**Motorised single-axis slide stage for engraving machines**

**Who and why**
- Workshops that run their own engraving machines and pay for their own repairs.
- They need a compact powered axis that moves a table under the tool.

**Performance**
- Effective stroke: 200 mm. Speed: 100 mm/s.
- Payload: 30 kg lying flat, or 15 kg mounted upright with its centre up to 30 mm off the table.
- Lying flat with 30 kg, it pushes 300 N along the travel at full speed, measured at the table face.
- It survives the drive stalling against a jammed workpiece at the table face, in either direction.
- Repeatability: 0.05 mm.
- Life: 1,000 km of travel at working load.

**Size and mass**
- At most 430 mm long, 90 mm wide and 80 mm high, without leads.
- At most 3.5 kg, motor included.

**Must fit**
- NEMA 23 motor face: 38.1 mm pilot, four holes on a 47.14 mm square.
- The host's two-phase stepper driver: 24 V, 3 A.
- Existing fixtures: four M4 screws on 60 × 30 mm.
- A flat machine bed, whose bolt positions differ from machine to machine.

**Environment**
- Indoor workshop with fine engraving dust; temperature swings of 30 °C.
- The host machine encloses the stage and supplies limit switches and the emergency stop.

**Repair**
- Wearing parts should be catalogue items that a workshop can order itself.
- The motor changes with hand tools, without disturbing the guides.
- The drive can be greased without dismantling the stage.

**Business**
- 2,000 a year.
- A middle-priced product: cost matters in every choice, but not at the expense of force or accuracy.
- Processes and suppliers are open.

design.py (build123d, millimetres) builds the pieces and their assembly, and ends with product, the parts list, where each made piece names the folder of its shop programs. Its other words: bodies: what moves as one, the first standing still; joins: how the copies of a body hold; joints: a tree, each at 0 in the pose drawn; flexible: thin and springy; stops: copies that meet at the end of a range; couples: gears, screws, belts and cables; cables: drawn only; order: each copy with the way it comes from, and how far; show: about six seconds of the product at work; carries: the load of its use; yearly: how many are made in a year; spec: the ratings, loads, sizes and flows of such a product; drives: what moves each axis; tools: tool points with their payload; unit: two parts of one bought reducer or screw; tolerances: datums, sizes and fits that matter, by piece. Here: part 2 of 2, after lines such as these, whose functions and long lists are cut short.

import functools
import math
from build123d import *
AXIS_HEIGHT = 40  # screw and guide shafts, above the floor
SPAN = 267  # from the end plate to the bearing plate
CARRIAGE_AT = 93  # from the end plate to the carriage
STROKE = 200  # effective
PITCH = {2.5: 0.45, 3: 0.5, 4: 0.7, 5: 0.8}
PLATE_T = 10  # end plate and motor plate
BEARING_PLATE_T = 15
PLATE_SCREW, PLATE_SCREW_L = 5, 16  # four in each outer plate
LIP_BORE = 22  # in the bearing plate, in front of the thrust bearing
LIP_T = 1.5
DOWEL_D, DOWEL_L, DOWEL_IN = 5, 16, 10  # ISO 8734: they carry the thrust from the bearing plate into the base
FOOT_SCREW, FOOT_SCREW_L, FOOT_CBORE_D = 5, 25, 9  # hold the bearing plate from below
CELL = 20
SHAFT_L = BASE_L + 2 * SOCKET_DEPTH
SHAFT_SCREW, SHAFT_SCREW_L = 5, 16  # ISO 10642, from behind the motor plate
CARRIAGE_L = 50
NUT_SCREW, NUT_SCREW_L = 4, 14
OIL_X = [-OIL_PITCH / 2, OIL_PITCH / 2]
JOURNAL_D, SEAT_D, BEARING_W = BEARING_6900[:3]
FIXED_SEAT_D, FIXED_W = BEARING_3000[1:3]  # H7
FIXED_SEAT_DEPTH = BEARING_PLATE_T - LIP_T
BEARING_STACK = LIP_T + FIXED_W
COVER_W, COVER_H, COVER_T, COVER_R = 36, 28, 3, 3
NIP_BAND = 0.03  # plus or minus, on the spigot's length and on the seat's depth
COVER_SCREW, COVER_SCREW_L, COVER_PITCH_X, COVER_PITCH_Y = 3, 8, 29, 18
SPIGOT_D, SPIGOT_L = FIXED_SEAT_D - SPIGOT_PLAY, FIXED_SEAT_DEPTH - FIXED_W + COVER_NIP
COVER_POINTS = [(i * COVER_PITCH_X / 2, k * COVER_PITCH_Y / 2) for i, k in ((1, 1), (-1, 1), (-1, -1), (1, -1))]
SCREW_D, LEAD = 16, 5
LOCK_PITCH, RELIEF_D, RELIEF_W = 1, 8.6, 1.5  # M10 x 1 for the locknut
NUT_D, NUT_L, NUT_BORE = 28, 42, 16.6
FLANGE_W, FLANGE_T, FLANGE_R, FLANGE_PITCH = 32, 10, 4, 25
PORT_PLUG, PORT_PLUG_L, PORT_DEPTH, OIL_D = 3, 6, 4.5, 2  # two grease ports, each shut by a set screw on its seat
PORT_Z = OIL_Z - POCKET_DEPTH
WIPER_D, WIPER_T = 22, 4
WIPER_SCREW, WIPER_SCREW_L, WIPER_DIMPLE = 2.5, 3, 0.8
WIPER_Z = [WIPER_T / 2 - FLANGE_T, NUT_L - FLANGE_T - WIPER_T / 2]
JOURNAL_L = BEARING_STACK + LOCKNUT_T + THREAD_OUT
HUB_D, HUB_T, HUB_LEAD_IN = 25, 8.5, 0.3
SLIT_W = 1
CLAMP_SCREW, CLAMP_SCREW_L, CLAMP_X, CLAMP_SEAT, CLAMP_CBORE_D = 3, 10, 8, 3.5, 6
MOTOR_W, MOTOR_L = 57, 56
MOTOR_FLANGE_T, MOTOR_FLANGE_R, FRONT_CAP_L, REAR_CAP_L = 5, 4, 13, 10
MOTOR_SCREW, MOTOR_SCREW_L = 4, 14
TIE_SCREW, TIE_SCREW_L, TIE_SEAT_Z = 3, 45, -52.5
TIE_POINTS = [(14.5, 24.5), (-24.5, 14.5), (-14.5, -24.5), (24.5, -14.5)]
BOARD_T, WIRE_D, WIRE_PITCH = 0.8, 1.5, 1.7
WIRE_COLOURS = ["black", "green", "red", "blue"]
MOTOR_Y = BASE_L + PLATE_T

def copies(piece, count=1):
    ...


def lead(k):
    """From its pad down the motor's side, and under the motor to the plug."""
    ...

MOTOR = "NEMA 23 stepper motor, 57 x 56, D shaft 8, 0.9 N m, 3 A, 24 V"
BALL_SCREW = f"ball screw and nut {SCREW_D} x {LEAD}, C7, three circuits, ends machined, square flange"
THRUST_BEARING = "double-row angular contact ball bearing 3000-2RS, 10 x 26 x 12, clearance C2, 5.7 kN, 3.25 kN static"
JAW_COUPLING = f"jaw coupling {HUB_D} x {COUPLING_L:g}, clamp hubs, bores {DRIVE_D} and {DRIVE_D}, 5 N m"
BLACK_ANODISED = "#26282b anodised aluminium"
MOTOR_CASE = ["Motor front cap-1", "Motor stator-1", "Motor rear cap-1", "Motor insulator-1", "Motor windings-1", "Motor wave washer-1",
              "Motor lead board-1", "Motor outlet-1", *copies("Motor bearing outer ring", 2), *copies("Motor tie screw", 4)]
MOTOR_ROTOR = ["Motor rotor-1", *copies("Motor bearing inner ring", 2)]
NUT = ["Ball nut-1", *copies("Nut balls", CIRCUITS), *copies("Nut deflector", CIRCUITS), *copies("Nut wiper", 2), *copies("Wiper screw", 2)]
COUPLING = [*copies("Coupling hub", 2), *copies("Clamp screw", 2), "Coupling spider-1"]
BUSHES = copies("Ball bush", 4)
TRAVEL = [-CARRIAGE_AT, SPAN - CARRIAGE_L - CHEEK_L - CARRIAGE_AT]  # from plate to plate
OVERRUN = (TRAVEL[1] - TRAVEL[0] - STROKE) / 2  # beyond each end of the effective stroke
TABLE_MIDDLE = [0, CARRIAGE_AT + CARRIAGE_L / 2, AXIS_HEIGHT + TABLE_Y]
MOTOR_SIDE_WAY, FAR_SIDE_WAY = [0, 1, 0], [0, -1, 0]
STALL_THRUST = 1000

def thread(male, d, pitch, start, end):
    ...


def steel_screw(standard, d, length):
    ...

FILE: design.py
product = {
    "name": f"Ball screw slide stage, {SCREW_D} x {LEAD}, {STROKE} mm stroke",
    "yearly": 2000,
    "pieces": {
        "Base": {"folder": "base", "material": "aluminium 6063-T6", "finish": "#b9bbbe anodised aluminium"},
        "End plate": {"folder": "end_plate", "material": "aluminium 6061-T6", "finish": BLACK_ANODISED},
        "Bearing plate": {"folder": "bearing_plate", "material": "aluminium 6061-T6", "finish": BLACK_ANODISED},
        "Motor plate": {"folder": "motor_plate", "material": "aluminium 6061-T6", "finish": BLACK_ANODISED},
        "Carriage": {"folder": "carriage", "material": "aluminium 6061-T6", "finish": BLACK_ANODISED},
        "Guide shaft": {"folder": "guide_shaft", "material": "hardened shaft steel", "finish": "chrome"},
        "Bearing cover": {"folder": "bearing_cover", "material": "aluminium 6061-T6", "finish": BLACK_ANODISED},
        "Coupling hub": {"bought": JAW_COUPLING, "material": "aluminium", "finish": "#1f4f96 anodised aluminium", "grams": 11,
                         "threads": [thread(False, CLAMP_SCREW, PITCH[CLAMP_SCREW], (CLAMP_X, -SLIT_W / 2, HUB_T / 2), (CLAMP_X, -CLAMP_X, HUB_T / 2))]},
        "Coupling spider": {"bought": JAW_COUPLING, "material": "TPU", "finish": "#24508f plastic", "grams": 2.4},
        "Clamp screw": {"bought": JAW_COUPLING, "material": "steel", "finish": "blackened steel", "grams": 1,
                        "threads": [thread(True, CLAMP_SCREW, PITCH[CLAMP_SCREW], (0, 0, 0), (0, 0, -CLAMP_SCREW_L))]},
        "Locknut": {"bought": f"ISO4035 M{JOURNAL_D}x{LOCK_PITCH}", "finish": "blackened steel"},
        "Ball screw": {"bought": BALL_SCREW, "material": "bearing steel", "finish": "bright steel", "grams": 371,
                       "threads": [thread(True, JOURNAL_D, LOCK_PITCH, (0, 0, -JOURNAL_L), (0, 0, -BEARING_STACK))]},
        "Ball nut": {"bought": BALL_SCREW, "material": "bearing steel", "finish": "grey steel", "grams": 117,
                     "threads": [*[thread(False, WIPER_SCREW, PITCH[WIPER_SCREW], (0, NUT_D / 2, z), (0, WIPER_D / 2, z)) for z in WIPER_Z],
                                 *[thread(False, PORT_PLUG, PITCH[PORT_PLUG], (x, FLANGE_W / 2, PORT_Z), (x, FLANGE_W / 2 - PORT_DEPTH, PORT_Z)) for x in OIL_X]]},
        "Nut balls": {"bought": BALL_SCREW, "material": "bearing steel", "finish": "bright steel", "grams": 2.1},
        "Nut deflector": {"bought": BALL_SCREW, "material": "PPS-GF40", "finish": "red plastic", "grams": 0.8},
        "Nut wiper": {"bought": BALL_SCREW, "material": "acetal (POM)", "finish": "white plastic", "grams": 1},
        "Wiper screw": {"bought": BALL_SCREW, "material": "steel", "finish": "blackened steel", "grams": 0.1,
                        "threads": [thread(True, WIPER_SCREW, PITCH[WIPER_SCREW], (0, 0, 0), (0, 0, -WIPER_SCREW_L))]},
        "Ball bush": {"bought": "compact linear ball bush KH1228, 12 x 19 x 28, drawn cup, sealed, 620 N", "material": "bearing steel", "finish": "bright steel", "grams": 18.5},
        "Thrust bearing outer ring": {"bought": THRUST_BEARING, "material": "bearing steel", "finish": "blackened steel", "grams": 18},
        "Thrust bearing inner ring": {"bought": THRUST_BEARING, "material": "bearing steel", "finish": "bright steel", "grams": 7},
        "Bearing outer ring": {"bought": "BEARING 6900", "finish": "blackened steel"},
        "Bearing inner ring": {"bought": "BEARING 6900"},
        "Circlip": {"bought": "shaft circlip DIN 471 10 x 1, groove 9.6 x 1.1", "material": "spring steel", "finish": "blackened spring steel", "grams": 0.43, "flexible": True},
        "Motor front cap": {"bought": MOTOR, "material": "die-cast aluminium", "finish": "aluminium", "grams": 62,
                            "threads": [thread(False, TIE_SCREW, PITCH[TIE_SCREW], (x, y, -FRONT_CAP_L), (x, y, -MOTOR_FLANGE_T)) for x, y in TIE_POINTS]},
        "Motor stator": {"bought": MOTOR, "material": "laminated steel", "finish": "#2a2b2e paint", "grams": 280},
        "Motor rear cap": {"bought": MOTOR, "material": "die-cast aluminium", "finish": "aluminium", "grams": 45},
        "Motor insulator": {"bought": MOTOR, "material": "PA6", "finish": "white plastic", "grams": 5},
        "Motor windings": {"bought": MOTOR, "material": "copper", "finish": "copper", "grams": 55},
        "Motor rotor": {"bought": MOTOR, "material": "steel", "finish": "ground steel", "grams": 215},
        "Motor bearing outer ring": {"bought": MOTOR, "material": "bearing steel", "finish": "bright steel", "grams": 8},
        "Motor bearing inner ring": {"bought": MOTOR, "material": "bearing steel", "finish": "bright steel", "grams": 4},
        "Motor wave washer": {"bought": MOTOR, "material": "spring steel", "finish": "blackened steel", "grams": 0.3},
        "Motor tie screw": {"bought": MOTOR, "material": "steel", "finish": "zinc steel", "grams": 2.8,
                            "threads": [thread(True, TIE_SCREW, PITCH[TIE_SCREW], (0, 0, 0), (0, 0, -TIE_SCREW_L))]},
        "Motor lead board": {"bought": MOTOR, "material": "FR4", "finish": "green plastic", "grams": 0.3},
        "Motor outlet": {"bought": MOTOR, "material": "PA6", "finish": "black plastic", "grams": 0.3},
        "Motor plug": {"bought": "keyed plug VH 3.96, 4 poles, 7 A", "material": "PA6", "finish": "white plastic", "grams": 1.6},
        "Plate screw": steel_screw("ISO4762", PLATE_SCREW, PLATE_SCREW_L),
        "Foot screw": steel_screw("ISO4762", FOOT_SCREW, FOOT_SCREW_L),
        "Shaft screw": steel_screw("ISO10642", SHAFT_SCREW, SHAFT_SCREW_L),
        "Flange screw": steel_screw("ISO4762", NUT_SCREW, NUT_SCREW_L),
        "Motor screw": steel_screw("ISO4762", MOTOR_SCREW, MOTOR_SCREW_L),
        "Cover screw": steel_screw("ISO4762", COVER_SCREW, COVER_SCREW_L),
        "Grease plug": steel_screw("ISO4026", PORT_PLUG, PORT_PLUG_L),
        "Dowel": {"bought": f"hardened dowel pin {DOWEL_D} m6 x {DOWEL_L}, steel, ISO 8734", "material": "hardened steel, 60 HRC", "finish": "ground steel", "grams": 2.47},
    },
    "bodies": {
        "frame": ["Base-1"],
        "carriage": ["Carriage-1", *NUT, *BUSHES, *copies("Grease plug", 2), *copies("Flange screw", 4)],
        "screw": ["Ball screw-1", "Thrust bearing inner ring-1", "Bearing inner ring-1", "Circlip-1", "Locknut-1", *COUPLING, *MOTOR_ROTOR],
    },
    # The locknut and every screw but the grease plugs also go in with medium thread locker
    "joins": [
        *[[bush, "Carriage-1", "press"] for bush in BUSHES],
        *[[dowel, "Bearing plate-1", "press"] for dowel in copies("Dowel", 2)],
        ["Circlip-1", "Ball screw-1", "snap"],
        ["Coupling hub-1", "Ball screw-1", "clamp"],
        ["Coupling hub-2", "Motor rotor-1", "clamp"],
    ],
    "joints": [
        {"name": "Travel", "type": "slide", "on": "frame", "moves": "carriage", "at": [0, CARRIAGE_AT + CARRIAGE_L / 2, AXIS_HEIGHT], "axis": [0, 1, 0], "range": TRAVEL},
        {"name": "screw", "type": "hinge", "on": "frame", "moves": "screw", "at": [0, SPAN + LIP_T + FIXED_W / 2, AXIS_HEIGHT], "axis": [0, 1, 0]},
    ],
    "stops": [
        {"joint": "travel", "at": TRAVEL[0], "between": ["Carriage-1", "End plate-1"]},
        {"joint": "travel", "at": TRAVEL[1], "between": ["Carriage-1", "Bearing plate-1"]},
    ],
    "couples": [{"follows": "screw", "drive": "travel", "ratio": -360 / LEAD, "between": ["Ball screw-1", "Ball nut-1"], "unit": True}],
    # 0.9 N m on a 5 mm lead at 90% gives 1018 N at standstill, and a third of that at 1200 rpm.
    # The thrust bearing takes 1.6 kN either way in use (half its static rating), and 4.3 kN before it dents.
    "drives": [{"joint": "travel", "by": ["Motor stator-1", "Motor rotor-1"], "rated": 340, "peak": STALL_THRUST, "speed": 100, "brake": False}],
    "tools": [{"on": "Carriage-1", "at": TABLE_MIDDLE, "payload_kg": 30}],
    # On each shaft the bushes' middles lie 28 apart, and the four bear 28 N m of tipping. With 30 kg on the table and the thrust at its face,
    # the worst bush takes 205 N in work and 415 N at a stall.
    "carries": [{"on": ["Carriage-1"], "newtons": 500}],
    # Supply: one rail, 24 V DC and 3 A, from the host machine's fused chopper driver; the host's emergency stop cuts it.
    # Motor: phase A on the black and green leads, phase B on the red and blue, 22 AWG, 3 A, through the keyed plug.
    # The stage has no brake, encoder, sensor, fan or guard: an upright load runs back without power, and the host encloses it.
    "cables": [{"d": WIRE_D, "finish": f"{colour} plastic", "through": lead(k)} for k, colour in enumerate(WIRE_COLOURS)],
    "order": [
        {"put": ["Base-1"]},
        {"group": "support", "steps": [
            {"put": ["Bearing plate-1"]},
            {"put": copies("Dowel", 2), "from": [0, 0, -1], "travel": 20},
        ]},
        {"put": ["@support"], "from": [0, 0, 1], "travel": 20},
        {"put": copies("Foot screw", 2), "from": [0, 0, -1], "travel": 40},
        {"group": "table", "steps": [
            {"put": ["Carriage-1"]},
            {"put": BUSHES[:2], "from": MOTOR_SIDE_WAY, "travel": 65},
            {"put": BUSHES[2:], "from": MOTOR_SIDE_WAY, "travel": 35},
        ]},
        {"group": "slide", "steps": [
            {"put": ["Ball screw-1", *NUT]},
            {"put": ["@table"], "from": FAR_SIDE_WAY, "travel": 170},
            {"put": copies("Flange screw", 4), "from": MOTOR_SIDE_WAY, "travel": 35},
            {"put": copies("Grease plug", 2), "from": [0, 0, 1], "travel": 10},  # once the nut is greased through their ports
            {"put": ["Bearing outer ring-1", "Bearing inner ring-1"], "from": FAR_SIDE_WAY, "travel": 15},
            {"put": ["Circlip-1"], "from": FAR_SIDE_WAY, "travel": 10},
        ]},
        {"put": ["@slide"], "from": FAR_SIDE_WAY, "travel": 40},
        {"put": ["Thrust bearing outer ring-1", "Thrust bearing inner ring-1"], "from": MOTOR_SIDE_WAY, "travel": 30},
        {"put": ["Locknut-1"], "from": MOTOR_SIDE_WAY, "travel": 20},  # before the cover, so that a socket wrench has room
        {"put": ["Bearing cover-1"], "from": MOTOR_SIDE_WAY, "travel": 20},
        {"put": copies("Cover screw", 4), "from": MOTOR_SIDE_WAY, "travel": 15},  # tightened crosswise to 0.3 N m, with thread locker
        {"put": COUPLING, "from": MOTOR_SIDE_WAY, "travel": 20},  # up to the end of the thread; both hubs are clamped last, with the motor on
        {"put": ["Motor plate-1"], "from": MOTOR_SIDE_WAY, "travel": 20},
        {"put": copies("Plate screw", 8)[4:], "from": MOTOR_SIDE_WAY, "travel": 30},  # tightened once the shafts have centred the plate
        {"put": copies("Guide shaft", 2), "from": FAR_SIDE_WAY, "travel": SHAFT_L + 10},
        {"put": copies("Shaft screw", 2), "from": MOTOR_SIDE_WAY, "travel": 25},
        {"put": ["End plate-1"], "from": FAR_SIDE_WAY, "travel": 20},
        {"put": copies("Plate screw", 4), "from": FAR_SIDE_WAY, "travel": 30},
        {"put": [*MOTOR_CASE, *MOTOR_ROTOR], "from": MOTOR_SIDE_WAY, "travel": 35},
        {"put": copies("Motor screw", 4), "from": MOTOR_SIDE_WAY, "travel": 70},
        {"put": ["Motor plug-1"], "from": [1, 0, 0], "travel": 20},  # it comes crimped to the motor's leads
    ],
    "show": [
        {"move": {"travel": TRAVEL[1] - OVERRUN}, "seconds": 1.7},
        {"move": {"travel": TRAVEL[0] + OVERRUN}, "seconds": 3},
        {"move": {"travel": 0}, "seconds": 1.4},
    ],
    "tolerances": {
        "Bearing cover": {"datums": [[(LIP_BORE + SPIGOT_D) / 4, 0, SPIGOT_L], [SPIGOT_D / 2, 0, SPIGOT_L / 2], [*COVER_POINTS[0], -COVER_T / 2]],
                          "features": [{"at": [COVER_PITCH_X / 2, 0, 0], "place": NIP_BAND}]},
        "Bearing plate": {"datums": [[COVER_W / 2, 0, 0], [FIXED_SEAT_D / 2, 0, FIXED_SEAT_DEPTH / 2], [0, CELL - AXIS_HEIGHT, BEARING_PLATE_T / 2]],
                          "features": [{"at": [(LIP_BORE + FIXED_SEAT_D) / 4, 0, FIXED_SEAT_DEPTH], "place": NIP_BAND}]},
    },
    "spec": {
        "grams": 3150,
        "volts": 24,
        "size": [MOTOR_Y + MOTOR_L + PLATE_T, None, AXIS_HEIGHT + MOTOR_W / 2],
        "mates": [["Motor plate-1", "NEMA 23"]],
        # The motor stalls against the work either way, or against the end plate; 15 kg upright asks 150 N.
        "loads": [*[{"on": "Carriage-1", "newtons": STALL_THRUST, "way": way, "at": TABLE_MIDDLE} for way in (FAR_SIDE_WAY, MOTOR_SIDE_WAY)],
                  {"on": "End plate-1", "newtons": STALL_THRUST, "way": FAR_SIDE_WAY, "at": [0, 0, AXIS_HEIGHT + SEAT_D / 2 + 2]}],
    },
}
